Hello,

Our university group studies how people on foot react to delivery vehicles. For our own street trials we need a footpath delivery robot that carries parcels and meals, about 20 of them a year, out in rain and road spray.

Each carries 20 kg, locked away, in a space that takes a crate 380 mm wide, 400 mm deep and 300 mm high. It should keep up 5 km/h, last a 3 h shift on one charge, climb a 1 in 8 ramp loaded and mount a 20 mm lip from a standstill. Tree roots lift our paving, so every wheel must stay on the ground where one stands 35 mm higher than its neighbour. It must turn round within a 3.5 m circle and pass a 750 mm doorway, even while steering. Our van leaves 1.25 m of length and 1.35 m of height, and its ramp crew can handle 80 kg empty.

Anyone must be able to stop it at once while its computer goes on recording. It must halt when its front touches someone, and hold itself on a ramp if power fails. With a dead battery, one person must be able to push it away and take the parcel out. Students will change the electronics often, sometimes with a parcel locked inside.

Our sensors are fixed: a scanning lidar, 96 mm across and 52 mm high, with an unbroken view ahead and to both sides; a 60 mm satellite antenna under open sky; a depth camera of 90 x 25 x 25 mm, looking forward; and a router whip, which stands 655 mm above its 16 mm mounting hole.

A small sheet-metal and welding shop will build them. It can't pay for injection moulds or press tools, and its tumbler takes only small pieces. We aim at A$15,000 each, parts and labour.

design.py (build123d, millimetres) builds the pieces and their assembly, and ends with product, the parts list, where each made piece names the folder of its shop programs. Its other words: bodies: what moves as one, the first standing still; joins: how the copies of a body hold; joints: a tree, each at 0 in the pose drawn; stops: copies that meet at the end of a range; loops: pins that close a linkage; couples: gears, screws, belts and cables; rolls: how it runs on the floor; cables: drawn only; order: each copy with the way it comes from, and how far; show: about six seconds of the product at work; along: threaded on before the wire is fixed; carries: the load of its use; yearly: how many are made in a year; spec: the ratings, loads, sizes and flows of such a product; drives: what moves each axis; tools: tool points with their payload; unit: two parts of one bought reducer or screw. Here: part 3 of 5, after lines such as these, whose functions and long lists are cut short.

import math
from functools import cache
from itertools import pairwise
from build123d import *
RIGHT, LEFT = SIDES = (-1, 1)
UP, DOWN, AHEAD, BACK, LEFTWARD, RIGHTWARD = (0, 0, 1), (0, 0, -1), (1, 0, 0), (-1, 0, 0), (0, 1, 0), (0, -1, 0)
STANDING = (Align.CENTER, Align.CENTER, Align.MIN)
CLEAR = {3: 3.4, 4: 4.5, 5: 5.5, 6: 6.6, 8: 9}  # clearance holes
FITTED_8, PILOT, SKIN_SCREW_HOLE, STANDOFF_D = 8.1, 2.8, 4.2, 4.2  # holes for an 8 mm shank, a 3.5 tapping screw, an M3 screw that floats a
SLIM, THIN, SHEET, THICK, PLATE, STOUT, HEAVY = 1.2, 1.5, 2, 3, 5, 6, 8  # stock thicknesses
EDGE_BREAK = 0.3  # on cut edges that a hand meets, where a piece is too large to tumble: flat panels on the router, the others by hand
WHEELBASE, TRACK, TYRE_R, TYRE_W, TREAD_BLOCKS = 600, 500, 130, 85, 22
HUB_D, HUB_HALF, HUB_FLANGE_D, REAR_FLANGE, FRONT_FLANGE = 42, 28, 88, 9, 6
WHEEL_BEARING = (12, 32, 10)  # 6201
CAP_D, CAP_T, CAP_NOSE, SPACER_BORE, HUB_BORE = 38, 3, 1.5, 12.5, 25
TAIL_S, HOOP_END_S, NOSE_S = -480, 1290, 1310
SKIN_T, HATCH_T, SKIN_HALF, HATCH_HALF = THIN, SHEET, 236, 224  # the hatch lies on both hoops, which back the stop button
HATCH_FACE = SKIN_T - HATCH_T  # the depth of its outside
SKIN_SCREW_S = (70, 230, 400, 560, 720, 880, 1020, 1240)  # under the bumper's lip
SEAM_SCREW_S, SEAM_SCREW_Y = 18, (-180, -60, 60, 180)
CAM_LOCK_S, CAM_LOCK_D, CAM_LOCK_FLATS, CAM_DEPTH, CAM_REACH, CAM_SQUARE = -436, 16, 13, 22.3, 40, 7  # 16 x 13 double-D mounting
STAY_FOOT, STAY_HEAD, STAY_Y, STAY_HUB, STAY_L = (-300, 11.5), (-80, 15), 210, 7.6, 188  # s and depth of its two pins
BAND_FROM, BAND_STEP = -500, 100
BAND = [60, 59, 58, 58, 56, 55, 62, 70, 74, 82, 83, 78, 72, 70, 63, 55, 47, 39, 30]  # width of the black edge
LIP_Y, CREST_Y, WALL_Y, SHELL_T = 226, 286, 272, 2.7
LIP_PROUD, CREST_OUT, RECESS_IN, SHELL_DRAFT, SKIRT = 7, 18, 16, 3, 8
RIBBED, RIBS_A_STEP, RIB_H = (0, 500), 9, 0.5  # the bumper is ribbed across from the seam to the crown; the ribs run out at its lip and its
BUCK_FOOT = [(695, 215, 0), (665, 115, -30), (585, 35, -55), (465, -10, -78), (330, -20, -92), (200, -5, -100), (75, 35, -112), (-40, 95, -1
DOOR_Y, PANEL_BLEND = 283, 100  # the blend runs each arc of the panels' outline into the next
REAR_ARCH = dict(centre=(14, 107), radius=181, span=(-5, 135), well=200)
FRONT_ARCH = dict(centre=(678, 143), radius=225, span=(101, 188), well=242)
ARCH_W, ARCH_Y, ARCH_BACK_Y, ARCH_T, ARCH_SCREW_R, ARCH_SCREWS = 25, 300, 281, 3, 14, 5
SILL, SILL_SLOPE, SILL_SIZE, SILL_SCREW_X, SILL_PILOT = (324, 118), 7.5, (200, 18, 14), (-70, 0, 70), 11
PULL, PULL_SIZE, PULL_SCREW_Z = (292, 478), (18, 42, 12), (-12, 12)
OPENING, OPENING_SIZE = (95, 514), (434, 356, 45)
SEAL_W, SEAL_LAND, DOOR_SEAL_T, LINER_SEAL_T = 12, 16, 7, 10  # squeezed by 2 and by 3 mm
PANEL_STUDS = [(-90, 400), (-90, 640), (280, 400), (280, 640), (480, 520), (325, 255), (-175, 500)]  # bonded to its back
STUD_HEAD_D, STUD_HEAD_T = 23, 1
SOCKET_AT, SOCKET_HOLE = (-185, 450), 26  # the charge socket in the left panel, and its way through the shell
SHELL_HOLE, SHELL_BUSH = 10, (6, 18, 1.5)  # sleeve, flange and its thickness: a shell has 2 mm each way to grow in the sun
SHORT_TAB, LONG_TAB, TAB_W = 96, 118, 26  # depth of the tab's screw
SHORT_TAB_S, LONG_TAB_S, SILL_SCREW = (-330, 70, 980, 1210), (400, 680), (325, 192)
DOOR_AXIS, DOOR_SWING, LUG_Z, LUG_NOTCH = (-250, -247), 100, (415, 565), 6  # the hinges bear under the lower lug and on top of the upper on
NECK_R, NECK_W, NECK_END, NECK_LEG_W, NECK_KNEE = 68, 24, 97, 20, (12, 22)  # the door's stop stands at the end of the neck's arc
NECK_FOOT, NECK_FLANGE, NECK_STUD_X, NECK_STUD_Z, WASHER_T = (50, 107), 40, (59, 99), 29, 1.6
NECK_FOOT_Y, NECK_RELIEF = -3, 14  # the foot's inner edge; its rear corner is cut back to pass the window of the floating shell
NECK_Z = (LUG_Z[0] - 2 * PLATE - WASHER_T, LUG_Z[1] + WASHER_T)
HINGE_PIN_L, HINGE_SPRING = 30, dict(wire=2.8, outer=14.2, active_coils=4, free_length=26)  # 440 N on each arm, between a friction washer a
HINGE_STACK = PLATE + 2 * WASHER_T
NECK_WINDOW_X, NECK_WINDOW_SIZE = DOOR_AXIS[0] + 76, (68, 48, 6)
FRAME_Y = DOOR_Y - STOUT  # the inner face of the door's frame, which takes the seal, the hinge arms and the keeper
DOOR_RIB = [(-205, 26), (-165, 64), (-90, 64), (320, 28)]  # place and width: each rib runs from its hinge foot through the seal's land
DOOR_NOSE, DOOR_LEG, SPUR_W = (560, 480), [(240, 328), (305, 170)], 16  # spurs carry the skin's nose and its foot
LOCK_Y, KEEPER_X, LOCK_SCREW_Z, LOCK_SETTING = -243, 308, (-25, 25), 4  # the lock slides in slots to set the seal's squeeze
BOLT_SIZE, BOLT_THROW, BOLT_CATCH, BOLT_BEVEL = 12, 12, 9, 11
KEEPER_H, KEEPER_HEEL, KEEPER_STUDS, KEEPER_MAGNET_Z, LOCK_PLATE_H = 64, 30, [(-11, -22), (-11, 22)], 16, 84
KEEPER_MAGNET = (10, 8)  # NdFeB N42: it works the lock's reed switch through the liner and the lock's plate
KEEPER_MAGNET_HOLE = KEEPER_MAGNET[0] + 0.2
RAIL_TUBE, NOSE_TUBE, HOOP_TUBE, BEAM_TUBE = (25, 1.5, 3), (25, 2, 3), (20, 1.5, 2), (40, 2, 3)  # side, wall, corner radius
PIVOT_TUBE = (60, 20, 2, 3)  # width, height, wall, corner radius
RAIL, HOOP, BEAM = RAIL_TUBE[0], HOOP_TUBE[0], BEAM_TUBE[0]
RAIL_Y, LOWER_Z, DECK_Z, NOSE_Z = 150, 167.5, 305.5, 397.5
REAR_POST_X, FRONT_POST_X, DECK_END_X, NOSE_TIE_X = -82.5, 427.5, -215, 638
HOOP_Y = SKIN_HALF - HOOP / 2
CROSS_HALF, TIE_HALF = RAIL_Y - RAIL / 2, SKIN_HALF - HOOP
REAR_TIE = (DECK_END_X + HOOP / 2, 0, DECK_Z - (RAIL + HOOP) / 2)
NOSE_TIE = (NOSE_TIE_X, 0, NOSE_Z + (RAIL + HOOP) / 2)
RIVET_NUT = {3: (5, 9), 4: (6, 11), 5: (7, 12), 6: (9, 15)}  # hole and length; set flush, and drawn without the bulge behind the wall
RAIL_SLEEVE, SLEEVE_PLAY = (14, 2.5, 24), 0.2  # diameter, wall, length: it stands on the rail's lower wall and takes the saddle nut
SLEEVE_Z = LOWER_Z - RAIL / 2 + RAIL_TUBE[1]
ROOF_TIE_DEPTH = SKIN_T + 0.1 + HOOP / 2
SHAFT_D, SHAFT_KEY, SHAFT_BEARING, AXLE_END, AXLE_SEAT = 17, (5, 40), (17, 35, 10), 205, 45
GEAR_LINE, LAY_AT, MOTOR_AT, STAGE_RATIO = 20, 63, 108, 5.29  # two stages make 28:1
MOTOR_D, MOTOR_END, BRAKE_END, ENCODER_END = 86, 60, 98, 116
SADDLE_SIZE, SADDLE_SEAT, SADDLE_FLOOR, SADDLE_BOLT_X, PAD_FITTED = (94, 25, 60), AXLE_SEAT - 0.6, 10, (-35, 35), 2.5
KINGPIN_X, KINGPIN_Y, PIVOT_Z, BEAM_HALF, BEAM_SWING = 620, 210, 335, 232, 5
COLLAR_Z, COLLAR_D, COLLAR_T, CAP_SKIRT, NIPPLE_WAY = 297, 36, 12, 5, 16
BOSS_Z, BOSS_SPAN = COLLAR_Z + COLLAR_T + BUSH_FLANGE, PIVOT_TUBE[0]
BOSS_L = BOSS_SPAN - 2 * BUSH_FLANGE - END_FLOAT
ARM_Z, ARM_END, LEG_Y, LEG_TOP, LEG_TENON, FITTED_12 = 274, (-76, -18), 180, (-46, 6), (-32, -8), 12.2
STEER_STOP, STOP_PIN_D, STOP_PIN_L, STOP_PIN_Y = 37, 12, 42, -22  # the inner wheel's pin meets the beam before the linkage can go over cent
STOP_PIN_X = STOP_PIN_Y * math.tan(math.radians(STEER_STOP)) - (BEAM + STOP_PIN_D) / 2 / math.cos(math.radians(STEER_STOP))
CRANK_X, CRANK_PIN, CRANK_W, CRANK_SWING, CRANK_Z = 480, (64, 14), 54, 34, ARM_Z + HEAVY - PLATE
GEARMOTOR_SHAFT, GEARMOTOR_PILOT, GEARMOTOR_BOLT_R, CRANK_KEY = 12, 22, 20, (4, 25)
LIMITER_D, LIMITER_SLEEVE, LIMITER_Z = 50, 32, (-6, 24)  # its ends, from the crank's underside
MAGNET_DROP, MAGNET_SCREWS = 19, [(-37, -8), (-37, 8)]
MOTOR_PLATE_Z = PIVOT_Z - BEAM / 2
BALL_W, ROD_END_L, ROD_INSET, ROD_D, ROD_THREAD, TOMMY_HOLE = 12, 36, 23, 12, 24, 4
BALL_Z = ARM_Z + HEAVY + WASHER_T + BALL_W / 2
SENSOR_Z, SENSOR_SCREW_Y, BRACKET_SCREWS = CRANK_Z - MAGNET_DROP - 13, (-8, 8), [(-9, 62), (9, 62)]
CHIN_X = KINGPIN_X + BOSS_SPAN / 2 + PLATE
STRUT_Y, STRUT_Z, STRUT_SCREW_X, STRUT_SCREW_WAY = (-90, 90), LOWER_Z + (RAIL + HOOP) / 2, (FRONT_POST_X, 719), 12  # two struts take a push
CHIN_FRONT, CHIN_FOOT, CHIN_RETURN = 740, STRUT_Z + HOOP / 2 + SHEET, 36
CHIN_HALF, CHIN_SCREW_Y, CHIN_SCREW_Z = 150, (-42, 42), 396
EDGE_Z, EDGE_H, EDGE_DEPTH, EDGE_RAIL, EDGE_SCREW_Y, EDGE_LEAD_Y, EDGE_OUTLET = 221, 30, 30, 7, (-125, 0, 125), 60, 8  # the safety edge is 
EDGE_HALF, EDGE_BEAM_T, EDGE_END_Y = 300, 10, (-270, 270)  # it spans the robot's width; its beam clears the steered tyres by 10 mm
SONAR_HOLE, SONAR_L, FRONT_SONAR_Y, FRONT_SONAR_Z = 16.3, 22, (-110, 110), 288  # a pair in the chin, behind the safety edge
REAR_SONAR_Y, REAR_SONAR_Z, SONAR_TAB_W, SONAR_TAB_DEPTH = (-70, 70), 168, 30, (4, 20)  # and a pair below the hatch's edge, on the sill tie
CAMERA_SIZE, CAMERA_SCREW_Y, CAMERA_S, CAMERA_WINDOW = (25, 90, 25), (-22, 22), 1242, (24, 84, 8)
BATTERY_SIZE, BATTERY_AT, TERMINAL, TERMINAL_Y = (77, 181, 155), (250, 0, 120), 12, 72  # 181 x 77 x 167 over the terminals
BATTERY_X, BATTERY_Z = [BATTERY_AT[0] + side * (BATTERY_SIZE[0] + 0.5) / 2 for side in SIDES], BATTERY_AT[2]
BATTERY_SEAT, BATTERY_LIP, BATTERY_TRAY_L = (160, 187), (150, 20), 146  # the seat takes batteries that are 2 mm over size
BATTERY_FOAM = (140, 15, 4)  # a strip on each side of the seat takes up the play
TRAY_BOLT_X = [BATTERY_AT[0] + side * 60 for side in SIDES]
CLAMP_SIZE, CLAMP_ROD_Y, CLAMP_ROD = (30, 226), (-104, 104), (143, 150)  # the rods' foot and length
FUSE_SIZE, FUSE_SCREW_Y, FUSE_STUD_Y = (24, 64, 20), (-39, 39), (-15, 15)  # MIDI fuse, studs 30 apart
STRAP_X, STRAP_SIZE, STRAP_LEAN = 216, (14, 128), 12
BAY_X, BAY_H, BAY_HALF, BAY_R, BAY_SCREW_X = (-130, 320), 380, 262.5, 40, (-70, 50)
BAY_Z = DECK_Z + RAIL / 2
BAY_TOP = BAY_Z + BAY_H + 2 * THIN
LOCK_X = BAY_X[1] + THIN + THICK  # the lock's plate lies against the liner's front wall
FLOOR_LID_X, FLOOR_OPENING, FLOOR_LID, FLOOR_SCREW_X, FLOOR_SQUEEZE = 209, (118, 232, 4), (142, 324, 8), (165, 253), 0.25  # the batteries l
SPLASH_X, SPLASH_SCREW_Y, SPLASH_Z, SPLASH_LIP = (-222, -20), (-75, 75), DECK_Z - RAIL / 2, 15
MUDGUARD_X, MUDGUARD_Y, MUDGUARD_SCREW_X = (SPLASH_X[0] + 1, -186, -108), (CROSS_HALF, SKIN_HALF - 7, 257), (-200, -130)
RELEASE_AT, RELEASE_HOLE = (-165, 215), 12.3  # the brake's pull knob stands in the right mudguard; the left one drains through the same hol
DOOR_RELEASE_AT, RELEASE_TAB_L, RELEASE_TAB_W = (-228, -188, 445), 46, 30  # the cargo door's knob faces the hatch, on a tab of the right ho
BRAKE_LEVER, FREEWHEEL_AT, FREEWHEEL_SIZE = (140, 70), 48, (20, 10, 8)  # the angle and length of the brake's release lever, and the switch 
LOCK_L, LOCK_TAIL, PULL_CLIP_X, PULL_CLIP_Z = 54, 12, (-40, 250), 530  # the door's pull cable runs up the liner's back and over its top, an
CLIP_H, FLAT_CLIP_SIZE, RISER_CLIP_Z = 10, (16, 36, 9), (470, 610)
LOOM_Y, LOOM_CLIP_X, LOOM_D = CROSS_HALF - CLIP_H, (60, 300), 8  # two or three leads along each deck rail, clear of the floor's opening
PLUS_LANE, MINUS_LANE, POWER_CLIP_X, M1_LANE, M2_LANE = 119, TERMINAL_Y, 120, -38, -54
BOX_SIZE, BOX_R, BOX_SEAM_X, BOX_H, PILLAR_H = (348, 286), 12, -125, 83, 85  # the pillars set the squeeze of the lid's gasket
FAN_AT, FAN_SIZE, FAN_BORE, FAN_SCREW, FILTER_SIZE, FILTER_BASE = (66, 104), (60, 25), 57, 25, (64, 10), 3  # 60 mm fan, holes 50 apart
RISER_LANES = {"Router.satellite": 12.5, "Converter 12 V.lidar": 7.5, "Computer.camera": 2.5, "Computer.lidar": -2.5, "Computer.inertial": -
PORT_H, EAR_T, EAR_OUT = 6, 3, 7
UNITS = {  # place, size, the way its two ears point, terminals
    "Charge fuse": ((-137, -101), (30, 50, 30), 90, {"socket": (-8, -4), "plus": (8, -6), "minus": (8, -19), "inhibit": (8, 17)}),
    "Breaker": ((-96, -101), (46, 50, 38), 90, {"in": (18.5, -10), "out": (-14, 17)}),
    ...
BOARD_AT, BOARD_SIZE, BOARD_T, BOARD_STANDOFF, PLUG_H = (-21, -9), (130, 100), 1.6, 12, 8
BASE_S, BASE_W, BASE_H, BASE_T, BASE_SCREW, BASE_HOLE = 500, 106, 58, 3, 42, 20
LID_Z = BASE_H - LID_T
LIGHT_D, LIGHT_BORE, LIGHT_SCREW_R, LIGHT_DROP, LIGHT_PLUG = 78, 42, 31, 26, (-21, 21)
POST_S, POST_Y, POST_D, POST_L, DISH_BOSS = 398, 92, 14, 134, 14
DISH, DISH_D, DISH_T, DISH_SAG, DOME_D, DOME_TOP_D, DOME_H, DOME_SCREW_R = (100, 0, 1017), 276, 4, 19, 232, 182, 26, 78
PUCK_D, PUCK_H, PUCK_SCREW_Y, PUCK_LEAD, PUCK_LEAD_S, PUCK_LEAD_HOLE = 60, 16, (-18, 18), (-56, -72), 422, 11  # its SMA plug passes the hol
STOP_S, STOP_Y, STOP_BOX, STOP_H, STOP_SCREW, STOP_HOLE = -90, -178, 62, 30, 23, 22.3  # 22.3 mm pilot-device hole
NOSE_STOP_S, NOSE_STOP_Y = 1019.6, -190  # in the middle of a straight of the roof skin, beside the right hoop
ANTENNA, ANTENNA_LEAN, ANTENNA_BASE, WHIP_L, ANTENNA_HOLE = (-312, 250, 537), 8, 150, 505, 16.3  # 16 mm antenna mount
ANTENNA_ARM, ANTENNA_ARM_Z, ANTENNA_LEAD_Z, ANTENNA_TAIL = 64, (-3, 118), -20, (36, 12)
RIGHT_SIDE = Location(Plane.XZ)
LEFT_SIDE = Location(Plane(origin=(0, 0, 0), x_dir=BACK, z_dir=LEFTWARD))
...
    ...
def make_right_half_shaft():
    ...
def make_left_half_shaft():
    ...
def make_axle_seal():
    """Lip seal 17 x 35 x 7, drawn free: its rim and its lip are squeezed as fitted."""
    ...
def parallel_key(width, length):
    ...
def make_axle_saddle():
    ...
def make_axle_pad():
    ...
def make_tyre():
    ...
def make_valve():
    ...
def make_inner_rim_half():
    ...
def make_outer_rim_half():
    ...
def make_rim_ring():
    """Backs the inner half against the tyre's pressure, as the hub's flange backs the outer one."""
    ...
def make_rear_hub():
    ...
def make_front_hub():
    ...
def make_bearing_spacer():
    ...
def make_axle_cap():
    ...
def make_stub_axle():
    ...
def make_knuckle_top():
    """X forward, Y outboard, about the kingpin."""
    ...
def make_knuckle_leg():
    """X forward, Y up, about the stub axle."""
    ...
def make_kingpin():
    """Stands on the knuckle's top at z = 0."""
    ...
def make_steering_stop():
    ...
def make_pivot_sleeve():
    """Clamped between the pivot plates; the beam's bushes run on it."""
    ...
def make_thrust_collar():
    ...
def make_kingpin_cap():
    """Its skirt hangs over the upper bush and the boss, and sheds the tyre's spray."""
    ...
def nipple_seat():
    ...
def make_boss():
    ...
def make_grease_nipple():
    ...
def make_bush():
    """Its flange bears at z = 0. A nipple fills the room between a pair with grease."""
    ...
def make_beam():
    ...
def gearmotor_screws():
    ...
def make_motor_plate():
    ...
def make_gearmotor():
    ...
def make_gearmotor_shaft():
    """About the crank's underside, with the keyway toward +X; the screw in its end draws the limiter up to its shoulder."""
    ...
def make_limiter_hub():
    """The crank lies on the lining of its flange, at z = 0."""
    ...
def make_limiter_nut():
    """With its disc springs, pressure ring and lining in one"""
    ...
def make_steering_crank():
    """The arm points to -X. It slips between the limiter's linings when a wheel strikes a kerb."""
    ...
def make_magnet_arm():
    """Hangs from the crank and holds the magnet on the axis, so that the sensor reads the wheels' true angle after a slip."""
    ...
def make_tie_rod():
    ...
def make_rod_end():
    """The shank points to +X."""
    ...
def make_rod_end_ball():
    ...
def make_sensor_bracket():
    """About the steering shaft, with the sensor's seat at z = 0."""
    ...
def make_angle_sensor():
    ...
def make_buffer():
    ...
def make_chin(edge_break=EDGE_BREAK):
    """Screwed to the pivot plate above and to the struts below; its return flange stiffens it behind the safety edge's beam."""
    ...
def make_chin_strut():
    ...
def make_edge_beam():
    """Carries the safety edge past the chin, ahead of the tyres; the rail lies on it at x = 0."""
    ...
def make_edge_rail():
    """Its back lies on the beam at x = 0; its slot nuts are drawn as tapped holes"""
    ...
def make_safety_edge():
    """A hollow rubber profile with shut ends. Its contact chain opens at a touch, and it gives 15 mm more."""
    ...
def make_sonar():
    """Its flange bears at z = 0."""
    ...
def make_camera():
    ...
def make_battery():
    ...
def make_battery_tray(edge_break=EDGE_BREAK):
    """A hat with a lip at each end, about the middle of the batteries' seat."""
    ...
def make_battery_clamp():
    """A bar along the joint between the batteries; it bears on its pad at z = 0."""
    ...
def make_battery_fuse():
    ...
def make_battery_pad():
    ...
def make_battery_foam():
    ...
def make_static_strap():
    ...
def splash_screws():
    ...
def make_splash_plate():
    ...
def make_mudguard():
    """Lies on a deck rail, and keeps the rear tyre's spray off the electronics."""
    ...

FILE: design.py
def make_sensor_dome():
    with BuildPart() as dome:
        for inset, mode in ((0, Mode.ADD), (2.5, Mode.SUBTRACT)):
            with BuildSketch(Plane.XZ) as section:
                Polygon((0, 0), (DOME_D / 2 - inset * math.sqrt(2), 0), (DOME_TOP_D / 2 - inset / 2, DOME_H - inset), (0, DOME_H - inset), align=None)
                fillet(section.vertices().group_by(Axis.Y)[-1].sort_by(Axis.X)[-1], 22 - inset)
            revolve(axis=Axis.Z, mode=mode)
        with Locations(*[(x, y, 3 - DISH_SAG) for x, y in cross(DOME_SCREW_R)]):
            Cylinder(4.5, DOME_H + DISH_SAG - 4.5, align=STANDING)
            Hole(PILOT / 2, 13)
    return dome.part


def make_satellite_antenna():
    with BuildPart() as puck:
        revolve(stepped(0, (PUCK_D, PUCK_H, 0, 5)), Axis.Z)
        with Locations(*[(0, y) for y in PUCK_SCREW_Y]):
            Hole(4 / 2, 7)
    return puck.part


def make_antenna_arm():
    edge = SKIN_HALF - ANTENNA[1]
    with BuildPart() as arm:
        with BuildSketch():
            Circle(-edge)
            Polygon((0, edge), (ANTENNA_ARM + 9, edge), (ANTENNA_ARM + 9, 6), (0, 6), align=None)
            SlotOverall(*ANTENNA_TAIL, align=(Align.MAX, Align.CENTER))
        extrude(amount=THICK)
        Hole(ANTENNA_HOLE / 2)
        with Locations((ANTENNA_ARM, -DOOR_AXIS[1] - ANTENNA[1])):
            Hole(CLEAR[6] / 2)
    return arm.part


def make_antenna_base():
    with BuildPart() as base:
        revolve(stepped(-24, (9, 10), (16, 14), (24, 6, 0, 1), (20, ANTENNA_ARM_Z[1] - 16, 0, 2), (16, ANTENNA_BASE - ANTENNA_ARM_Z[1] + 10, 0, 2)), Axis.Z)
        with Locations((0, 0, ANTENNA_BASE)):
            Hole(10 / 2, 20)
    return base.part


def make_whip():
    with BuildPart() as whip:
        revolve(stepped(-20, (10, WHIP_L - 2), (11.5, 22, 0, 2)), Axis.Z)
    return whip.part

# ---------------------------------------------------------------- Side shells, door and arches


def shell_ring(at, angle, band, k, inset):
    """Point k of the bumper's section at one station: ten up a quarter ellipse to the crest, eight down into the recess."""
    crest = band - CREST_OUT
    if k < 10:
        first = math.radians(SHELL_DRAFT)
        t, wide, high = first + (math.pi / 2 - first) * k / 9, crest + LIP_PROUD + 1, (CREST_Y - LIP_Y + SKIRT) / (1 - math.sin(first))
        depth, y, slope = crest - wide * math.cos(t), CREST_Y - high * (1 - math.sin(t)), math.atan2(high * math.cos(t), wide * math.sin(t))
    else:
        t, run, drop = math.pi * (k - 9) / 8, CREST_OUT + RECESS_IN, CREST_Y - WALL_Y
        depth, y, slope = crest + run * t / math.pi, WALL_Y + drop * (1 + math.cos(t)) / 2, -math.atan(math.pi * drop / run / 2 * math.sin(t))
    return at - way(angle) * (depth + inset * math.sin(slope)) + Vector(0, 0, y - inset * (math.cos(slope) if k else 1))


def ribbed_ring(stations, k, inset):
    """Line k round the bumper; along the ribbed stretch it waves between the ribs' tops and their roots."""
    tops, roots = ([shell_ring(*row, k, inset + depth) for row in stations] for depth in (0, RIB_H * (1 < k < 9)))
    top, root = (Edge.make_spline(points, periodic=True, parameters=list(range(len(stations) + 1))) for points in (tops, roots))
    first, last = ((s - BAND_FROM) // BAND_STEP for s in RIBBED)
    marks, halves, waves = [top.param_at_point(at) for at in tops[first : last + 1]], 2 * RIBS_A_STEP, []
    for start, end in pairwise(marks):
        points = [(root if n % 2 else top) @ (start + (end - start) * n / halves) for n in range(halves + 1)]
        waves.append(Edge.make_spline(points, tangents=[(top % t) * top.length * (end - start) / halves for t in (start, end)], parameters=list(range(halves + 1)), scale=False))
    return Wire([top.trim(0, marks[0]), *waves, top.trim(marks[-1], 1)])


@cache
def shell_body(inset):
    """The side as one solid: a round bumper that rolls over into a flat recess. With the wall as inset it is the forming buck."""
    stations = [(*station(BAND_FROM + k * BAND_STEP), band) for k, band in enumerate(BAND)] + [(Vector(x, z), angle, 40) for x, z, angle in BUCK_FOOT]
    wires = [ribbed_ring(stations, k, inset) for k in range(18)]
    return Solid(Shell([Face(wires[0]), *Shell.make_loft(wires[:10]).faces(), *Shell.make_loft(wires[9:]).faces(), Face(wires[-1])]))


def sill_point(along, above):
    return Vector(SILL) + way(SILL_SLOPE) * along + way(SILL_SLOPE + 90) * above


def shell_trim():
    """What is kept of the formed sheet."""
    with BuildSketch() as kept:
        Polygon(spot(TAIL_S, -40), spot(TAIL_S, 60), *(sill_point(along, -SILL_SIZE[1] / 2) for along in (-200, 200)), (760, 300), (760, 950), (-350, 950), (-350, 200), align=None)
        for arch in (REAR_ARCH, FRONT_ARCH):
            with Locations(arch["centre"]):
                Circle(arch["radius"] + ARCH_T + 0.5, mode=Mode.SUBTRACT)
    return kept.sketch


def door_cutouts():
    with BuildSketch() as cutouts:
        with Locations(OPENING):
            RectangleRounded(*OPENING_SIZE)
        with Locations(*[(NECK_WINDOW_X, z + NECK_FLANGE / 2) for z in NECK_Z]):
            RectangleRounded(*NECK_WINDOW_SIZE)
    return cutouts.sketch


def antenna_notches():
    """In the left shell's lip, for the two arms and the lead."""
    places = [(RIGHT_SIDE.inverse() * MAST * Pos(x, 0, z)).position for x, z in (*((18 + z / 10, z + THICK / 2) for z in ANTENNA_ARM_Z), (20, ANTENNA_LEAD_Z))]
    with BuildSketch() as notches:
        with Locations(*[(at.X, at.Y) for at in places]):
            SlotOverall(38, 12, rotation=-ANTENNA_LEAN)
    return notches.sketch


def tab_screws():
    return [*(spot(s, SHORT_TAB) for s in SHORT_TAB_S), *(spot(s, LONG_TAB) for s in LONG_TAB_S), Vector(SILL_SCREW)]


def arch_screws(arch):
    start, end = arch["span"][0] + 12, arch["span"][1] - 12
    return [Vector(arch["centre"]) + way(start + (end - start) * k / (ARCH_SCREWS - 1)) * (arch["radius"] + ARCH_SCREW_R) for k in range(ARCH_SCREWS)]


def trim_screws():
    return [*arch_screws(REAR_ARCH), *arch_screws(FRONT_ARCH), *(sill_point(x, 0) for x in SILL_SCREW_X)]


def shell_holes(side):
    """Place, diameter."""
    return [*((at, SHELL_HOLE) for at in tab_screws()), *((at, CLEAR[4]) for at in trim_screws()), *((Vector(at), CLEAR[6]) for at in PANEL_STUDS if side == LEFT)]


def side_shell(side):
    with BuildPart() as shell:
        add(shell_body(0))
        add(shell_body(SHELL_T), mode=Mode.SUBTRACT)
        extrude(Plane.XY.offset(LIP_Y) * shell_trim(), amount=CREST_Y, dir=UP, mode=Mode.INTERSECT)
        extrude(door_cutouts() if side == RIGHT else antenna_notches(), amount=2 * CREST_Y, mode=Mode.SUBTRACT)
        with BuildSketch():
            for at, diameter in shell_holes(side) + [(SOCKET_AT, SOCKET_HOLE)] * (side == LEFT):
                with Locations(at):
                    Circle(diameter / 2)
        extrude(amount=2 * CREST_Y, mode=Mode.SUBTRACT)
        if side == LEFT:
            mirror(about=Plane.YZ, mode=Mode.REPLACE)
    return shell.part


def make_right_shell():
    return side_shell(RIGHT)


def make_left_shell():
    return side_shell(LEFT)


def make_shell_bush():
    """The shell's wall lies under z = 0; the screw is tightened on the sleeve."""
    sleeve, flange, thickness = SHELL_BUSH
    with BuildPart() as bush:
        revolve(stepped(-SHELL_T, (sleeve, SHELL_T), (flange, thickness)), Axis.Z)
        Hole(4.2 / 2)
    return bush.part


def wheel_arch(arch, side):
    """A hollow bead on five screw bosses, and the well behind it, about the arch's middle."""
    radius, (start, end) = arch["radius"], arch["span"]
    with BuildPart() as flare:
        for inset, mode in ((0, Mode.ADD), (ARCH_T, Mode.SUBTRACT)):
            with BuildSketch(Plane.XZ.rotated((0, 0, start + inset / 4))) as section:
                with Locations((radius + ARCH_W / 2, ARCH_BACK_Y)):
                    Rectangle(ARCH_W - 2 * inset, ARCH_Y - ARCH_BACK_Y - inset, align=(Align.CENTER, Align.MIN))
                fillet(section.vertices().group_by(Axis.Y)[-1], 11 - inset)
                if not inset:
                    with Locations((radius, arch["well"])):
                        Rectangle(ARCH_T, ARCH_BACK_Y - arch["well"], align=Align.MIN)
            revolve(axis=Axis.Z, revolution_arc=end - start - inset / 2, mode=mode)
        with Locations(*[at - Vector(arch["centre"]) + Vector(0, 0, WALL_Y) for at in arch_screws(arch)]):
            Cylinder(4.5, ARCH_Y - WALL_Y - 2.5, align=STANDING)
            Hole(PILOT / 2, 13)
        if side == LEFT:
            mirror(about=Plane.YZ, mode=Mode.REPLACE)
    return flare.part


def make_right_rear_arch():
    return wheel_arch(REAR_ARCH, RIGHT)


def make_left_rear_arch():
    return wheel_arch(REAR_ARCH, LEFT)


def make_right_front_arch():
    return wheel_arch(FRONT_ARCH, RIGHT)


def make_left_front_arch():
    return wheel_arch(FRONT_ARCH, LEFT)


def make_sill():
    with BuildPart() as sill:
        Box(*SILL_SIZE, align=STANDING)
        with Locations(*[(x, 0) for x in SILL_SCREW_X]):
            Hole(PILOT / 2, SILL_PILOT)
    return sill.part


def panel_outline():
    edge = [spot(BAND_FROM + k * BAND_STEP, band) for k, band in enumerate(BAND)]
    with BuildSketch() as outline:
        with BuildLine():
            for k in range(0, len(edge) - 1, 2):
                ThreePointArc(*edge[k : k + 3])
            Polyline(edge[-1], *(sill_point(along, SILL_SIZE[1] / 2 + 2) for along in (200, -200)), edge[0])
        make_face()
        for arch in (REAR_ARCH, FRONT_ARCH):
            with Locations(arch["centre"]):
                Circle(arch["radius"] + ARCH_W + 2, mode=Mode.SUBTRACT)
        corners = [*outline.vertices().sort_by(Axis.Y)[:2], outline.vertices().sort_by(Axis.X)[-1], outline.vertices().sort_by_distance((-130, 250))[0]]
        fillet(corners, 5)
        fillet([vertex for vertex in outline.vertices() if any((Vector(vertex) - joint).length < 0.01 for joint in edge[2:-1:2])], PANEL_BLEND)
    return outline.sketch


def door_studs():
    return [(DOOR_AXIS[0] + x, z + NECK_STUD_Z) for z in NECK_Z for x in NECK_STUD_X]


def keeper_studs():
    return [(KEEPER_X + x, PULL[1] + z) for x, z in KEEPER_STUDS]


def pull_screws():
    return [(PULL[0], PULL[1] + z) for z in PULL_SCREW_Z]


def make_door(edge_break=EDGE_BREAK):
    with BuildPart() as door:
        extrude(panel_outline(), amount=THIN, dir=UP)
        if edge_break:
            chamfer(door.edges().filter_by(Plane.XY), edge_break)
        with Locations(*pull_screws()):
            Hole(4 / 2)
    return door.part


def make_left_panel(edge_break=EDGE_BREAK):
    with BuildPart() as panel:
        extrude(panel_outline(), amount=SLIM, dir=UP)
        if edge_break:
            chamfer(panel.edges().filter_by(Plane.XY), edge_break)
        with Locations(SOCKET_AT):
            Hole(STOP_HOLE / 2)
    return panel.part


def make_door_frame():
    """Bonded behind the door's skin: the seal's land, two ribs that taper from the hinge feet, and the keeper's seat, all in one plate."""
    length, height, radius = OPENING_SIZE
    ribs, front = [z + NECK_STUD_Z for z in NECK_Z], DOOR_RIB[-1][0]
    with BuildPart() as frame:
        with BuildSketch() as outline:
            with Locations(OPENING):
                RectangleRounded(length + 2 * SEAL_LAND, height + 2 * SEAL_LAND, radius + SEAL_LAND)
                RectangleRounded(*OPENING_SIZE, mode=Mode.SUBTRACT)
            for z in ribs:
                rows = [*((x, z, width) for x, width in DOOR_RIB), (*DOOR_NOSE, SPUR_W)]
                Polygon(*[(x, y - width / 2) for x, y, width in rows], *[(x, y + width / 2) for x, y, width in rows[::-1]], align=None)
            Polygon(*[(x - SPUR_W / 2, y) for x, y in DOOR_LEG], *[(x + SPUR_W / 2, y) for x, y in DOOR_LEG[::-1]], align=None)
            with Locations((front, ribs[0])):
                Rectangle(front - KEEPER_X + KEEPER_HEEL, PULL[1] + KEEPER_H / 2 - ribs[0], align=(Align.MAX, Align.MIN))
            fillet(sharp_corners(outline), 4)
        extrude(amount=STOUT)
        for places, diameter in ((door_studs(), 6), (keeper_studs(), 5), (pull_screws(), 4)):
            with Locations(*places):
                Hole(diameter / 2)
    return frame.part


def make_hinge_arm():
    """A gooseneck about the door's axis."""
    door, knee, end = DOOR_AXIS[1] * RIGHT - FRAME_Y, Vector(NECK_KNEE), way(NECK_END) * NECK_R
    throat = math.sqrt((NECK_R - NECK_W / 2) ** 2 - NECK_FOOT_Y**2)
    with BuildPart() as arm:
        with BuildSketch():
            SlotCenterPoint(knee / 2, knee, NECK_LEG_W - 2)
            SlotCenterPoint((knee + end) / 2, knee, NECK_LEG_W)
            SlotArc(Edge.make_circle(NECK_R, start_angle=-4, end_angle=NECK_END), NECK_W)
        extrude(amount=PLATE)
        extrude(Plane.YZ.offset(NECK_FOOT[0]) * folded([(door, NECK_FLANGE), (door, 0), (NECK_FOOT_Y, 0)], PLATE, 1.5 * PLATE), amount=NECK_FOOT[1] - NECK_FOOT[0])
        with BuildSketch():
            Polygon((NECK_FOOT[0], NECK_FOOT_Y), (NECK_FOOT[0], NECK_FOOT_Y - NECK_RELIEF), (throat, NECK_FOOT_Y), align=None)
        extrude(amount=PLATE, mode=Mode.SUBTRACT)
        Hole(FITTED_8 / 2)
        with Locations(end):
            Hole(6 / 2)
        with Locations(*[facing((x, door, NECK_STUD_Z), RIGHTWARD) for x in NECK_STUD_X]):
            Hole(CLEAR[6] / 2, PLATE)
    return arm.part


def make_hinge_spring():
    return ring(HINGE_SPRING["outer"] - 2 * HINGE_SPRING["wire"], HINGE_SPRING["outer"], HINGE_PIN_L - HINGE_STACK)


def make_keeper():
    """On the door's frame at y = 0, behind the pull; its leg faces the lock at x = 0."""
    bolt = LOCK_Y + FRAME_Y
    with BuildPart() as keeper:
        extrude(folded([(-KEEPER_HEEL, 0), (0, 0), (0, bolt + BOLT_SIZE / 2 + 8)], THICK, THICK), amount=KEEPER_H / 2, both=True)
        with Locations((0, bolt - 1.2, 0)):
            Box(3 * THICK, BOLT_SIZE + 3, BOLT_SIZE + 6, mode=Mode.SUBTRACT)
        with Locations(facing((0, bolt, KEEPER_MAGNET_Z), AHEAD)):
            Hole(KEEPER_MAGNET_HOLE / 2, THICK)
        with Locations(*[facing((x, 0, z), RIGHTWARD) for x, z in KEEPER_STUDS]):
            Hole(CLEAR[5] / 2, THICK)
        with Locations(*[facing((PULL[0] - KEEPER_X, 0, z), RIGHTWARD) for z in PULL_SCREW_Z]):
            Hole(4 / 2, THICK)
    return keeper.part


def make_door_pull():
    width, height, depth = PULL_SIZE
    with BuildPart() as pull:
        with BuildSketch():
            RectangleRounded(width, height, 2.5)
        extrude(amount=depth)
        fillet(pull.edges().group_by(Axis.Z)[-1], 1.5)
        with Locations((width / 2, 0)):
            Box(9, height, depth - 3, align=STANDING, mode=Mode.SUBTRACT)  # finger grip
        with Locations(*[(0, z) for z in PULL_SCREW_Z]):
            Hole(PILOT / 2, depth - 2)
    return pull.part


# ---------------------------------------------------------------- Standard parts

HEX = {3: 5.5, 4: 7, 5: 8, 6: 10, 8: 13, 12: 18, 16: 24}  # across flats
HEX_HEAD, NUT_H, LOCK_NUT_H = {6: 4, 8: 5.3, 12: 7.5}, {3: 2.4, 4: 3.2, 5: 4.7, 6: 5.2, 8: 6.8, 12: 10.8}, {4: 5, 5: 6.2, 6: 7, 8: 9.2, 12: 14.4}
SOCKET_HEAD, PAN_HEAD = {3: 5.5, 4: 7, 5: 8.5, 6: 10}, {2.9: (5.5, 2.4), 3.5: (6.6, 2.9)}


def ring(inside, outside, height):
    with BuildPart() as part:
        Cylinder(outside / 2, height, align=STANDING)
        Hole(inside / 2)
    return part.part


def screw(*steps, length, socket=0):
    with BuildPart() as part:
        revolve(stepped(-length, *steps), Axis.Z)
        if socket:
            with BuildSketch(part.faces().sort_by(Axis.Z)[-1]):
                RegularPolygon(socket / 2, 6, major_radius=False)
            extrude(amount=-socket / 2, mode=Mode.SUBTRACT)
    return part.part


def cap_screw(d, length):
    return screw((d, length, d / 10, 0), (SOCKET_HEAD[d], d, 0, d / 10), length=length, socket=0.8 * d)


def button_screw(d, length):
    return screw((d, length, d / 10, 0), (1.9 * d, 0.55 * d, 0, 0.45 * d), length=length, socket=0.6 * d)


def tapping_screw(d, length):
    return screw((d, length, 0.4 * d, 0), (*PAN_HEAD[d], 0, 1), length=length, socket=0.6 * d)


def shoulder_screw(d, length):
    """ISO 7379; the shoulder bears at z = 0."""
    thread_d, head = {6: (5, (10, 4.5)), 8: (6, (13, 5.5))}[d]
    return screw((thread_d, 9.5, 0.6, 0), (d, length), (*head, 0, 0.6), length=9.5, socket=d / 2)


def rivet_nut(d):
    return ring(d, *RIVET_NUT[d])


def bonded_stud(d, length):
    with BuildPart() as stud:
        Cylinder(d / 2, length, align=STANDING)
        Cylinder(STUD_HEAD_D / 2, STUD_HEAD_T, align=STANDING)
    return stud.part


def hexagon(d, height, flats=None):
    flats = flats or HEX[d]
    with BuildPart() as head:
        with BuildSketch():
            RegularPolygon(flats / 2, 6, major_radius=False)
        extrude(amount=height)
        revolve(stepped(0, (1.2 * flats, height, 0.12 * flats, 0.12 * flats)), Axis.Z, mode=Mode.INTERSECT)
    return head.part


def hex_bolt(d, length):
    with BuildPart() as bolt:
        add(hexagon(d, HEX_HEAD[d]))
        revolve(stepped(-length, (d, length, 0.6, 0)), Axis.Z)
    return bolt.part


def nut(d, height, collar=0, flats=None):
    with BuildPart() as part:
        add(hexagon(d, height, flats))
        if collar:
            revolve(stepped(height, (0.94 * HEX[d], collar, 0, 0.07 * HEX[d])), Axis.Z)
        Hole(d / 2)
    return part.part


def lock_nut(d):
    return nut(d, NUT_H[d], LOCK_NUT_H[d] - NUT_H[d])


def make_dome_nut():
    with BuildPart() as part:
        add(hexagon(5, 4))
        revolve(stepped(4, (7.6, 6)), Axis.Z)
        fillet(part.edges().group_by(Axis.Z)[-1], 3.6)
        Hole(5 / 2, 6)
    return part.part


# ---------------------------------------------------------------- Places


def wheel(x, side):
    return Pos(x, side * TRACK / 2, TYRE_R) * Rot(-side * 90, 0, 0)


def beside(point, side, y, outward=1):
    """At a point of the side view, y from the middle plane, facing outward (1) or inward (-1)."""
    x, z = tuple(point)[:2]
    return facing((x, side * y, z), (0, side * outward, 0))


def on_hoop(s, side):
    at, angle = station(s)
    return RIGHT_SIDE * Location(Plane(origin=at - Vector(0, 0, side * SKIN_HALF), x_dir=-way(angle), z_dir=(0, 0, -side)))


def kingpin(side, z):
    return Pos(KINGPIN_X, side * KINGPIN_Y, z)


def ball(side, outer):
    return Vector(KINGPIN_X + ARM_END[0], side * (KINGPIN_Y + ARM_END[1]), BALL_Z) if outer else Vector(CRANK_X + CRANK_PIN[0], side * CRANK_PIN[1], BALL_Z)


FLIP, ACROSS = Rot(180, 0, 0), Rot(0, 0, 90)
REAR_WHEELS, FRONT_WHEELS = ([wheel(x, side) for side in SIDES] for x in (0, WHEELBASE))
AXLE = Pos(0, 0, TYRE_R) * RIGHT_SIDE
LAY, MOTOR = (AXLE * Pos(way(GEAR_LINE) * distance) for distance in (LAY_AT, MOTOR_AT))
FREEWHEEL = MOTOR * Rot(0, 0, BRAKE_LEVER[0]) * Pos(FREEWHEEL_AT, 0, MOTOR_END)
BOSSES = [*(kingpin(side, BOSS_Z) * Rot(0, 0, side * 90) for side in SIDES), Location(Plane((KINGPIN_X - BOSS_L / 2, 0, PIVOT_Z), DOWN, AHEAD))]
PIN_ENDS = [kingpin(side, COLLAR_Z + COLLAR_T + BOSS_SPAN) for side in SIDES]
TIE_ENDS = [Pos(at) * Pos(0, side * (TIE_HALF - SHEET / 2) + SHEET / 2, 0) * RIGHT_SIDE * Rot(0, 0, turn) for side in SIDES for at, turn in ((REAR_TIE, 180), (NOSE_TIE, 0))]
SONAR_TABS = [Pos(spot(TAIL_S, SONAR_TAB_DEPTH[0]).X, y, REAR_SONAR_Z) for y in REAR_SONAR_Y]
SONARS = [*(Location(Plane(tab.position, RIGHTWARD, BACK)) for tab in SONAR_TABS), *(Location(Plane((CHIN_FRONT + SHEET, y, FRONT_SONAR_Z), RIGHTWARD, AHEAD)) for y in FRONT_SONAR_Y)]
EDGE = Pos(CHIN_FRONT + SHEET + EDGE_BEAM_T, 0, EDGE_Z)
CRANK = Pos(CRANK_X, 0, CRANK_Z) * Rot(0, 0, 180)
EYES = [Pos(ball(side, outer)) * Rot(0, 0, (-90 if outer else 90) * side) for side in SIDES for outer in (0, 1)]
RIVET_NUTS = {  # by thread: what each is set in, and its place, facing into the hole
    3: [*((f"Hoop-{n}", on_skin(s, side * HOOP_Y, SKIN_T) * FLIP) for s in SKIN_SCREW_S for n, side in enumerate(SIDES, 1)),
        *(("Seam tie-1", on_skin(SEAM_SCREW_S, y, SKIN_T + THIN) * FLIP) for y in SEAM_SCREW_Y)],
    4: [(tab, beside(at, side, WALL_Y - SHELL_T, -1)) for n, side in enumerate(SIDES)
        for tab, at in zip([f"{name} tab-{n * count + k + 1}" for name, count in (("Short", len(SHORT_TAB_S)), ("Long", len(LONG_TAB_S)), ("Sill", 1)) for k in range(count)], tab_screws())],
    5: [*((f"Deck rail-{n}", facing((x, side * RAIL_Y, BAY_Z), DOWN)) for n, side in enumerate(SIDES, 1) for x in MUDGUARD_SCREW_X + BAY_SCREW_X + FLOOR_SCREW_X),
        *(("Rear tie-1" if x == REAR_TIE[0] else "Deck cross member-1", facing((x, y, SPLASH_Z), DOWN)) for x, y in splash_screws()),
        *((f"Nose rail-{n}", Pos(KINGPIN_X, side * RAIL_Y, NOSE_Z - RAIL / 2)) for n, side in enumerate(SIDES, 1)),
        ("Lower rail-1", beside((STRAP_X, LOWER_Z), RIGHT, RAIL_Y + RAIL / 2, -1)), ("Hoop-2", beside(spot(*STAY_FOOT), LEFT, TIE_HALF))],
    6: [*((f"Lower rail-{n}", Pos(x, side * RAIL_Y, LOWER_Z - RAIL / 2)) for n, side in enumerate(SIDES, 1) for x in TRAY_BOLT_X),
        *(("Front cross member-1", facing((FRONT_POST_X, y, LOWER_Z + RAIL / 2), DOWN)) for y in STRUT_Y)],
}
POWER_CLIPS = [Pos(x, lane, BAY_Z) * FLIP for x, lane in ((POWER_CLIP_X, PLUS_LANE), (POWER_CLIP_X, MINUS_LANE), (10, M1_LANE), (40, M2_LANE))]
CAMERA_LANE = RISER_LANES["Computer.camera"]
SIGNAL_CLIPS = [*(Pos(x, CAMERA_LANE, BAY_TOP) for x in (-60, 190)), *(Pos(KINGPIN_X - 10, y, NOSE_Z - PIVOT_TUBE[1] / 2) * FLIP for y in (FRONT_SONAR_Y[1] - 30, EDGE_LEAD_Y))]
PULL_CLIPS = [Location(Plane((BAY_X[0] - THIN, DOOR_RELEASE_AT[1], PULL_CLIP_Z), UP, BACK)), *(Pos(x, DOOR_RELEASE_AT[1], BAY_TOP) for x in PULL_CLIP_X)]
RISER_CLIPS = [Location(Plane((BAY_X[0] - THIN, 0, z), UP, BACK)) for z in RISER_CLIP_Z]
LOOM_CLIPS = [Location(Plane((x, side * CROSS_HALF, DECK_Z), AHEAD, (0, -side, 0))) for side in SIDES for x in LOOM_CLIP_X]
FLAT_CLIP = on_skin(POST_S, 0, ROOF_TIE_DEPTH + HOOP / 2) * FLIP
STAY_ENDS = [on_skin(s, STAY_Y, depth).position for s, depth in (STAY_FOOT, STAY_HEAD)]
STAY_TUBE, STAY_ROD = (Location(Plane(origin=end, x_dir=STAY_ENDS[1] - STAY_ENDS[0], z_dir=LEFTWARD)) for end in STAY_ENDS)
LUGS = [MAST * Pos(ANTENNA_ARM, -DOOR_AXIS[1] - ANTENNA[1], z) * FLIP for z in ANTENNA_ARM_Z]
HINGES = [Pos(*DOOR_AXIS, LUG_Z[0] - PLATE) * FLIP, Pos(*DOOR_AXIS, LUG_Z[1])]  # each on its lug, facing the head of its pin
DOOR_STOPS = [facing(Vector(*DOOR_AXIS, z) + way(NECK_END) * NECK_R, sense) for z, sense in ((NECK_Z[0] + PLATE, UP), (NECK_Z[1], DOWN))]
BATTERY_TOP = Pos(BATTERY_AT) * Pos(0, 0, BATTERY_SIZE[2])
FUSE = BATTERY_TOP * Pos(0, 0, PAD_FITTED + PLATE)
FLOOR = Pos(FLOOR_LID_X, 0, BAY_Z + 2 * THIN - FLOOR_SQUEEZE)
RELEASE, DOOR_RELEASE = Pos(RELEASE_AT[0], RIGHT * RELEASE_AT[1], BAY_Z + THIN), facing(DOOR_RELEASE_AT, BACK)
SOCKET = beside(SOCKET_AT, LEFT, DOOR_Y + SLIM)
STRAP = RIGHT_SIDE * Pos(STRAP_X, LOWER_Z, RAIL_Y + RAIL / 2) * Rot(0, 0, -STRAP_LEAN)
LOCK = Pos(LOCK_X, LOCK_Y, PULL[1])
BOX_LID = TRAY * Pos(0, 0, PILLAR_H)
FAN = BOX_LID * Pos(FAN_AT)
BOARD = TRAY * Pos(*BOARD_AT, BOARD_STANDOFF - THICK)
BASE, STOP, CAM_LOCK = on_skin(BASE_S), on_skin(STOP_S, STOP_Y), on_skin(CAM_LOCK_S, 0, HATCH_FACE)
NOSE_STOP = on_skin(NOSE_STOP_S, NOSE_STOP_Y)
BUTTONS = [STOP * Pos(0, 0, STOP_H), NOSE_STOP]
LIGHT = BASE * Pos(0, 0, LID_Z - LIGHT_DROP) * FLIP
INERTIAL = BASE * Pos(0, 0, LID_Z - 8) * FLIP
CAMERA = Pos(NOSE_TIE) * Pos(0, 0, HOOP / 2)
SHELL_SIDES = {RIGHT: RIGHT_SIDE, LEFT: LEFT_SIDE}


def on_tray(name):
    return TRAY * Pos(UNITS[name][0])


def arch_place(arch, side):
    return SHELL_SIDES[side] * Pos(-side * arch["centre"][0], arch["centre"][1])


if __name__ == "__main__":
    lower_rail, deck_rail, nose_rail, rear_post, front_post, cross_member = make_lower_rail(), make_deck_rail(), make_nose_rail(), make_rear_post(), make_front_post(), make_cross_member()
    hoop, pivot_plate, short_tab, long_tab, sill_tab, lug = make_hoop(), make_pivot_plate(), make_short_tab(), make_long_tab(), make_sill_tab(), make_lug()
    tyre, rear_hub, front_hub, saddle, axle_pad = make_tyre(), make_rear_hub(), make_front_hub(), make_axle_saddle(), make_axle_pad()
    boss, bush, rod_end, rod_end_ball, hinge_arm, antenna_arm = make_boss(), make_bush(), make_rod_end(), make_rod_end_ball(), make_hinge_arm(), make_antenna_arm()
    nut_5, nut_6, nut_8, nut_12, washer_12 = lock_nut(5), lock_nut(6), lock_nut(8), lock_nut(12), ring(13, 37, CAP_T)
    screw_3, screw_4, screw_5, tapping, washer_8 = button_screw(3, 8), button_screw(4, 8), button_screw(5, 8), tapping_screw(3.5, 13), ring(8.4, 16, WASHER_T)

    bearing_places = [hub * end * Pos(0, 0, HUB_HALF - WHEEL_BEARING[2]) for hub in FRONT_WHEELS for end in (FLIP, Pos())]
    assembly = Compound(children=[
        *[Pos(0, side * RAIL_Y, LOWER_Z) * lower_rail for side in SIDES],  # Lower rail
        *[Pos(x, side * RAIL_Y, SLEEVE_Z) * make_rail_sleeve() for side in SIDES for x in SADDLE_BOLT_X],  # Rail sleeve
        *[Pos(0, side * RAIL_Y, DECK_Z) * deck_rail for side in SIDES],  # Deck rail
        *[Pos(0, side * RAIL_Y, NOSE_Z) * nose_rail for side in SIDES],  # Nose rail
        *[Pos(REAR_POST_X, side * RAIL_Y, (LOWER_Z + DECK_Z) / 2) * Rot(0, -90, 0) * rear_post for side in SIDES],  # Rear post
        *[Pos(FRONT_POST_X, side * RAIL_Y, (LOWER_Z + NOSE_Z) / 2) * Rot(0, 90, 0) * front_post for side in SIDES],  # Front post
        *[Pos(x, 0, z) * ACROSS * cross_member for x, z in ((REAR_POST_X, LOWER_Z), (FRONT_POST_X, NOSE_Z))],  # Cross member
        Pos(FRONT_POST_X, 0, LOWER_Z) * ACROSS * make_front_cross_member(),  # Front cross member-1
        Pos(REAR_POST_X, 0, DECK_Z - RAIL) * ACROSS * make_deck_cross_member(),  # Deck cross member-1
        Pos(REAR_TIE) * ACROSS * make_rear_tie(),  # Rear tie-1
        Pos(NOSE_TIE) * ACROSS * make_nose_tie(),  # Nose tie-1
        on_skin(TAIL_S + HOOP / 2, 0, SKIN_T + HOOP / 2) * ACROSS * make_sill_tie(),  # Sill tie-1
        on_skin(SEAM_SCREW_S, 0, SKIN_T + THIN + HOOP / 2) * ACROSS * make_seam_tie(),  # Seam tie-1
        on_skin(POST_S, 0, ROOF_TIE_DEPTH) * ACROSS * make_roof_tie(),  # Roof tie-1
        *[Pos(0, side * HOOP_Y, 0) * RIGHT_SIDE * hoop for side in SIDES],  # Hoop
        *[place * make_tie_plate() for place in TIE_ENDS],  # Tie plate
        Pos(KINGPIN_X, 0, NOSE_Z) * make_pivot_member(),  # Pivot member-1
        *[Location(Plane((x, 0, PIVOT_Z), LEFTWARD, AHEAD)) * pivot_plate for x in (CHIN_X - BOSS_SPAN - 2 * PLATE, CHIN_X - PLATE)],  # Pivot plate
        facing((CHIN_X - BOSS_SPAN - 2 * PLATE, 0, PIVOT_Z), BACK) * make_weld_nut(),  # Weld nut-1
        Pos(LOCK_X + RAIL / 2, RIGHT * RAIL_Y, BAY_Z) * Rot(0, -90, 0) * make_lock_post(),  # Lock post-1
        LOCK * Location(Plane.YZ.offset(-THICK)) * make_lock_plate(),  # Lock plate-1
        *[place * make_sonar_tab() for place in SONAR_TABS],  # Sonar tab
        Pos(DOOR_RELEASE_AT) * make_release_tab(),  # Release tab-1
        *[on_hoop(s, side) * short_tab for side in SIDES for s in SHORT_TAB_S],  # Short tab
        *[on_hoop(s, side) * long_tab for side in SIDES for s in LONG_TAB_S],  # Long tab
        *[Pos(SILL_SCREW[0], side * RAIL_Y, LOWER_Z + RAIL / 2) * Rot(0, 0, side * 90) * make_sill_tab() for side in SIDES],  # Sill tab
        *[place * lug for place in LUGS],  # Lug
        *[Pos(*DOOR_AXIS, z) * make_hinge_lug() for z in LUG_Z],  # Hinge lug
        *[place * rivet_nut(3) for _, place in RIVET_NUTS[3]],  # Rivet nut M3
        *[place * rivet_nut(4) for _, place in RIVET_NUTS[4]],  # Rivet nut M4
        *[place * rivet_nut(5) for _, place in RIVET_NUTS[5]],  # Rivet nut M5
        *[place * rivet_nut(6) for _, place in RIVET_NUTS[6]],  # Rivet nut M6

        AXLE * make_right_gear_case(),  # Right gear case-1
        AXLE * make_left_gear_case(),  # Left gear case-1
        AXLE * make_differential(),  # Differential-1
        LAY * make_layshaft(),  # Layshaft-1
        MOTOR * make_rotor(),  # Rotor-1
        MOTOR * make_drive_motor(),  # Drive motor-1
        MOTOR * make_brake(),  # Brake-1
        FREEWHEEL * make_freewheel_switch(),  # Freewheel switch-1
        MOTOR * make_drive_encoder(),  # Drive encoder-1
        REAR_WHEELS[0] * make_right_half_shaft(),  # Right half shaft-1
        REAR_WHEELS[1] * make_left_half_shaft(),  # Left half shaft-1
        *[beside((0, TYRE_R), side, y) * ring(*SHAFT_BEARING) for side in SIDES for y in (RAIL_Y - 5, AXLE_END - 17)],  # Axle bearing
        *[beside((0, TYRE_R), side, AXLE_END - 7) * make_axle_seal() for side in SIDES],  # Axle seal
        *[Pos(0, side * RAIL_Y, TYRE_R) * end * Pos(0, 0, AXLE_SEAT / 2 + PAD_FITTED - THICK) * axle_pad for side in SIDES for end in (Pos(), FLIP)],  # Axle pad
        *[Pos(0, side * RAIL_Y, LOWER_Z - RAIL / 2) * saddle for side in SIDES],  # Axle saddle
        *[facing((x, side * RAIL_Y, LOWER_Z - RAIL / 2 - SADDLE_SIZE[2]), DOWN) * hex_bolt(8, 100) for side in SIDES for x in SADDLE_BOLT_X],  # Saddle bolt
        *[Pos(x, side * RAIL_Y, SLEEVE_Z + RAIL_SLEEVE[2]) * nut_8 for side in SIDES for x in SADDLE_BOLT_X],  # Saddle nut

        *[hub * tyre for hub in REAR_WHEELS + FRONT_WHEELS],  # Tyre
        *[hub * make_valve() for hub in REAR_WHEELS + FRONT_WHEELS],  # Valve
        *[hub * make_outer_rim_half() for hub in REAR_WHEELS + FRONT_WHEELS],  # Outer rim half
        *[hub * Rot(0, 180, 0) * make_inner_rim_half() for hub in REAR_WHEELS + FRONT_WHEELS],  # Inner rim half
        *[hub * Pos(0, 0, -THIN - PLATE) * make_rim_ring() for hub in REAR_WHEELS + FRONT_WHEELS],  # Rim ring
        *[hub * rear_hub for hub in REAR_WHEELS],  # Rear hub
        *[hub * front_hub for hub in FRONT_WHEELS],  # Front hub
        *[hub * bolt * hex_bolt(8, 30) for hub in REAR_WHEELS for bolt in wheel_bolts(THIN + REAR_FLANGE)],  # Rear wheel bolt
        *[hub * bolt * hex_bolt(8, 25) for hub in FRONT_WHEELS for bolt in wheel_bolts(THIN + FRONT_FLANGE)],  # Front wheel bolt
        *[hub * bolt * FLIP * nut_8 for hub in REAR_WHEELS + FRONT_WHEELS for bolt in wheel_bolts(-THIN - PLATE)],  # Wheel nut
        *[hub * Pos(SHAFT_D / 2 - 3, 0, 0) * parallel_key(*SHAFT_KEY) for hub in REAR_WHEELS],  # Hub key
        *[hub * Pos(0, 0, HUB_HALF) * washer_12 for hub in REAR_WHEELS],  # Hub washer
        *[hub * Pos(0, 0, HUB_HALF) * make_axle_cap() for hub in FRONT_WHEELS],  # Axle cap
        *[hub * Pos(0, 0, HUB_HALF + CAP_T + nose) * nut_12 for hubs, nose in ((REAR_WHEELS, 0), (FRONT_WHEELS, CAP_NOSE)) for hub in hubs],  # Axle nut
        *[place * ring(19, *WHEEL_BEARING[1:]) for place in bearing_places],  # Bearing outer ring
        *[place * ring(WHEEL_BEARING[0], 18.4, WHEEL_BEARING[2]) for place in bearing_places],  # Bearing inner ring
        *[hub * make_bearing_spacer() for hub in FRONT_WHEELS],  # Bearing spacer

        *[hub * make_stub_axle() for hub in FRONT_WHEELS],  # Stub axle
        *[beside((WHEELBASE, TYRE_R), side, LEG_Y, -1) * nut_12 for side in SIDES],  # Stub nut
        *[Pos(WHEELBASE, side * (LEG_Y + HEAVY / 2) + HEAVY / 2, TYRE_R) * RIGHT_SIDE * make_knuckle_leg() for side in SIDES],  # Knuckle leg
        *[place * make_knuckle_top() for place in (kingpin(RIGHT, ARM_Z + HEAVY) * FLIP, kingpin(LEFT, ARM_Z))],  # Knuckle top
        *[kingpin(side, ARM_Z + HEAVY) * make_kingpin() for side in SIDES],  # Kingpin
        *[kingpin(side, ARM_Z) * Pos(STOP_PIN_X, side * STOP_PIN_Y) * make_steering_stop() for side in SIDES],  # Steering stop
        *[kingpin(side, COLLAR_Z) * make_thrust_collar() for side in SIDES],  # Thrust collar
        Pos(KINGPIN_X, 0, PIVOT_Z) * ACROSS * make_beam(),  # Beam-1
        *[place * boss for place in BOSSES],  # Boss
        *[place * end * bush for place in BOSSES for end in (FLIP, Pos(0, 0, BOSS_L))],  # Bush
        *[place * nipple_seat() * make_grease_nipple() for place in BOSSES],  # Grease nipple
        facing((CHIN_X - PLATE, 0, PIVOT_Z), BACK) * make_pivot_sleeve(),  # Pivot sleeve-1
        facing((CHIN_X, 0, PIVOT_Z), AHEAD) * hex_bolt(12, 80),  # Pivot bolt-1
        *[place * make_kingpin_cap() for place in PIN_ENDS],  # Kingpin cap
        *[place * Pos(0, 0, CAP_T) * nut_12 for place in PIN_ENDS],  # Pin nut
        *[Pos(KINGPIN_X, side * RAIL_Y, NOSE_Z - RAIL / 2) * make_buffer() for side in SIDES],  # Buffer
        Pos(CRANK_X, 0, MOTOR_PLATE_Z - PLATE) * make_motor_plate(),  # Motor plate-1
        Pos(CRANK_X, 0, MOTOR_PLATE_Z) * make_gearmotor(),  # Gearmotor-1
        CRANK * make_gearmotor_shaft(),  # Gearmotor shaft-1
        *[Pos(CRANK_X, 0, MOTOR_PLATE_Z - PLATE) * Pos(at) * FLIP * cap_screw(5, 12) for at in gearmotor_screws()],  # Gearmotor screw
        CRANK * Pos(GEARMOTOR_SHAFT / 2 - 2.5, 0, sum(LIMITER_Z) / 2) * parallel_key(*CRANK_KEY),  # Crank key-1
        CRANK * make_limiter_hub(),  # Limiter hub-1
        CRANK * make_steering_crank(),  # Steering crank-1
        CRANK * Pos(0, 0, PLATE) * make_limiter_nut(),  # Limiter nut-1
        CRANK * Pos(0, 0, LIMITER_Z[0]) * FLIP * ring(4.3, 20, THIN),  # Shaft washer-1
        CRANK * Pos(0, 0, LIMITER_Z[0] - THIN) * FLIP * button_screw(4, 10),  # Shaft screw-1
        CRANK * make_magnet_arm(),  # Magnet arm-1
        *[CRANK * Pos(x, y, -MAGNET_DROP) * FLIP * cap_screw(4, 25) for x, y in MAGNET_SCREWS],  # Magnet screw
        CRANK * Pos(0, 0, -MAGNET_DROP) * screw((6, 3), length=0),  # Diametric magnet-1
        facing((KEEPER_X, LOCK_Y, PULL[1] + KEEPER_MAGNET_Z), BACK) * screw(KEEPER_MAGNET, length=0),  # Magnet-1
        Pos(CRANK_X, 0, SENSOR_Z) * make_sensor_bracket(),  # Sensor bracket-1
        Pos(CRANK_X, 0, SENSOR_Z) * make_angle_sensor(),  # Angle sensor-1
        *[facing((CRANK_X, y, SENSOR_Z - SHEET), DOWN) * cap_screw(3, 6) for y in SENSOR_SCREW_Y],  # Sensor screw
        *[facing((CRANK_X + x, y, MOTOR_PLATE_Z - PLATE - SHEET), DOWN) * screw_4 for x, y in BRACKET_SCREWS],  # Bracket screw
        *[facing((ball(side, 0) + ball(side, 1)) / 2, LEFTWARD) * make_tie_rod() for side in SIDES],  # Tie rod
        *[eye * rod_end for eye in EYES],  # Rod end
        *[eye * rod_end_ball for eye in EYES],  # Rod end ball
        *[eye * facing((ROD_END_L, 0, 0), AHEAD) * nut(8, 4) for eye in EYES],  # Jam nut
        *[eye * Pos(0, 0, -BALL_W / 2 - WASHER_T) * washer_8 for eye in EYES],  # Ball washer
        *[eye * Pos(0, 0, BALL_W / 2) * hex_bolt(8, 35) for eye in EYES],  # Ball bolt
        *[eye * Pos(0, 0, z - BALL_Z) * FLIP * nut_8 for eye, z in zip(EYES, 2 * (CRANK_Z, ARM_Z))],  # Ball nut
        Pos() * make_chin(),  # Chin-1
        *[facing((CHIN_X + SHEET, y, CHIN_SCREW_Z), AHEAD) * screw_5 for y in CHIN_SCREW_Y],  # Chin screw
        *[Pos(STRUT_SCREW_X[1], y, CHIN_FOOT - SHEET) * rivet_nut(6) for y in STRUT_Y],  # Chin nut
        *[Pos(0, y, STRUT_Z) * make_chin_strut() for y in STRUT_Y],  # Chin strut
        *[facing((x, y, STRUT_Z), sense) * Pos(0, 0, HOOP_TUBE[1] - HOOP / 2) * cap_screw(6, 12) for x, sense in zip(STRUT_SCREW_X, (UP, DOWN)) for y in STRUT_Y],  # Strut screw
        EDGE * make_edge_beam(),  # Edge beam-1
        EDGE * make_edge_rail(),  # Edge rail-1
        EDGE * make_safety_edge(),  # Safety edge-1
        *[facing((x, y, EDGE_Z), BACK) * button_screw(4, 16) for x, row in ((CHIN_FRONT, EDGE_SCREW_Y), (CHIN_FRONT + SHEET, EDGE_END_Y)) for y in row],  # Edge screw
        *[place * make_sonar() for place in SONARS],  # Sonar
        *[place * Pos(0, 0, -SHEET) * FLIP * nut(16, 8) for place in SONARS],  # Sonar nut
        CAMERA * make_camera(),  # Camera-1
        *[CAMERA * Pos(0, y, -HOOP_TUBE[1]) * FLIP * cap_screw(4, 6) for y in CAMERA_SCREW_Y],  # Camera screw

        Pos(BATTERY_AT) * make_battery_tray(),  # Battery tray-1
        *[Pos(BATTERY_AT) * Rot(0, 0, 90 * k) * Pos(0, BATTERY_SEAT[1 - k % 2] / 2, 4 + BATTERY_FOAM[1] / 2) * Rot(90, 0, 0) * make_battery_foam() for k in range(4)],  # Battery foam
        *[Pos(x, 0, BATTERY_Z) * make_battery() for x in BATTERY_X],  # Battery
        BATTERY_TOP * Pos(0, 0, PAD_FITTED - THICK) * make_battery_pad(),  # Battery pad-1
        BATTERY_TOP * Pos(0, 0, PAD_FITTED) * make_battery_clamp(),  # Battery clamp-1
        FUSE * make_battery_fuse(),  # Battery fuse-1
        *[FUSE * Pos(0, y, EAR_T) * cap_screw(3, 8) for y in FUSE_SCREW_Y],  # Fuse screw
        *[Pos(BATTERY_AT[0], y, sum(CLAMP_ROD)) * screw((6, CLAMP_ROD[1], 0.6, 0.6), length=CLAMP_ROD[1]) for y in CLAMP_ROD_Y],  # Clamp rod
        *[facing((BATTERY_AT[0], y, z), sense) * nut_6 for z, sense in ((LOWER_Z - RAIL / 2 - SHEET, DOWN), (LOWER_Z - RAIL / 2, UP), (FUSE.position.Z, UP)) for y in CLAMP_ROD_Y],  # Clamp nut
        *[facing((x, side * RAIL_Y, LOWER_Z - RAIL / 2 - SHEET), DOWN) * hex_bolt(6, 16) for side in SIDES for x in TRAY_BOLT_X],  # Tray bolt
        STRAP * make_static_strap(),  # Static strap-1
        STRAP * Pos(0, 0, THICK) * button_screw(5, 12),  # Strap screw-1
        Pos(0, 0, SPLASH_Z) * make_splash_plate(),  # Splash plate-1
        *[Pos(x, y, SPLASH_Z + THIN) * screw_5 for x, y in splash_screws()],  # Splash screw
        *[place * make_mudguard() for place in (Pos(0, 0, BAY_Z + THIN) * FLIP, Pos(0, 0, BAY_Z))],  # Mudguard
        *[Pos(x, side * RAIL_Y, BAY_Z + THIN) * screw_5 for side in SIDES for x in MUDGUARD_SCREW_X],  # Mudguard screw
        RELEASE * make_release_body(),  # Release body-1
        RELEASE * make_release_knob(),  # Release knob-1
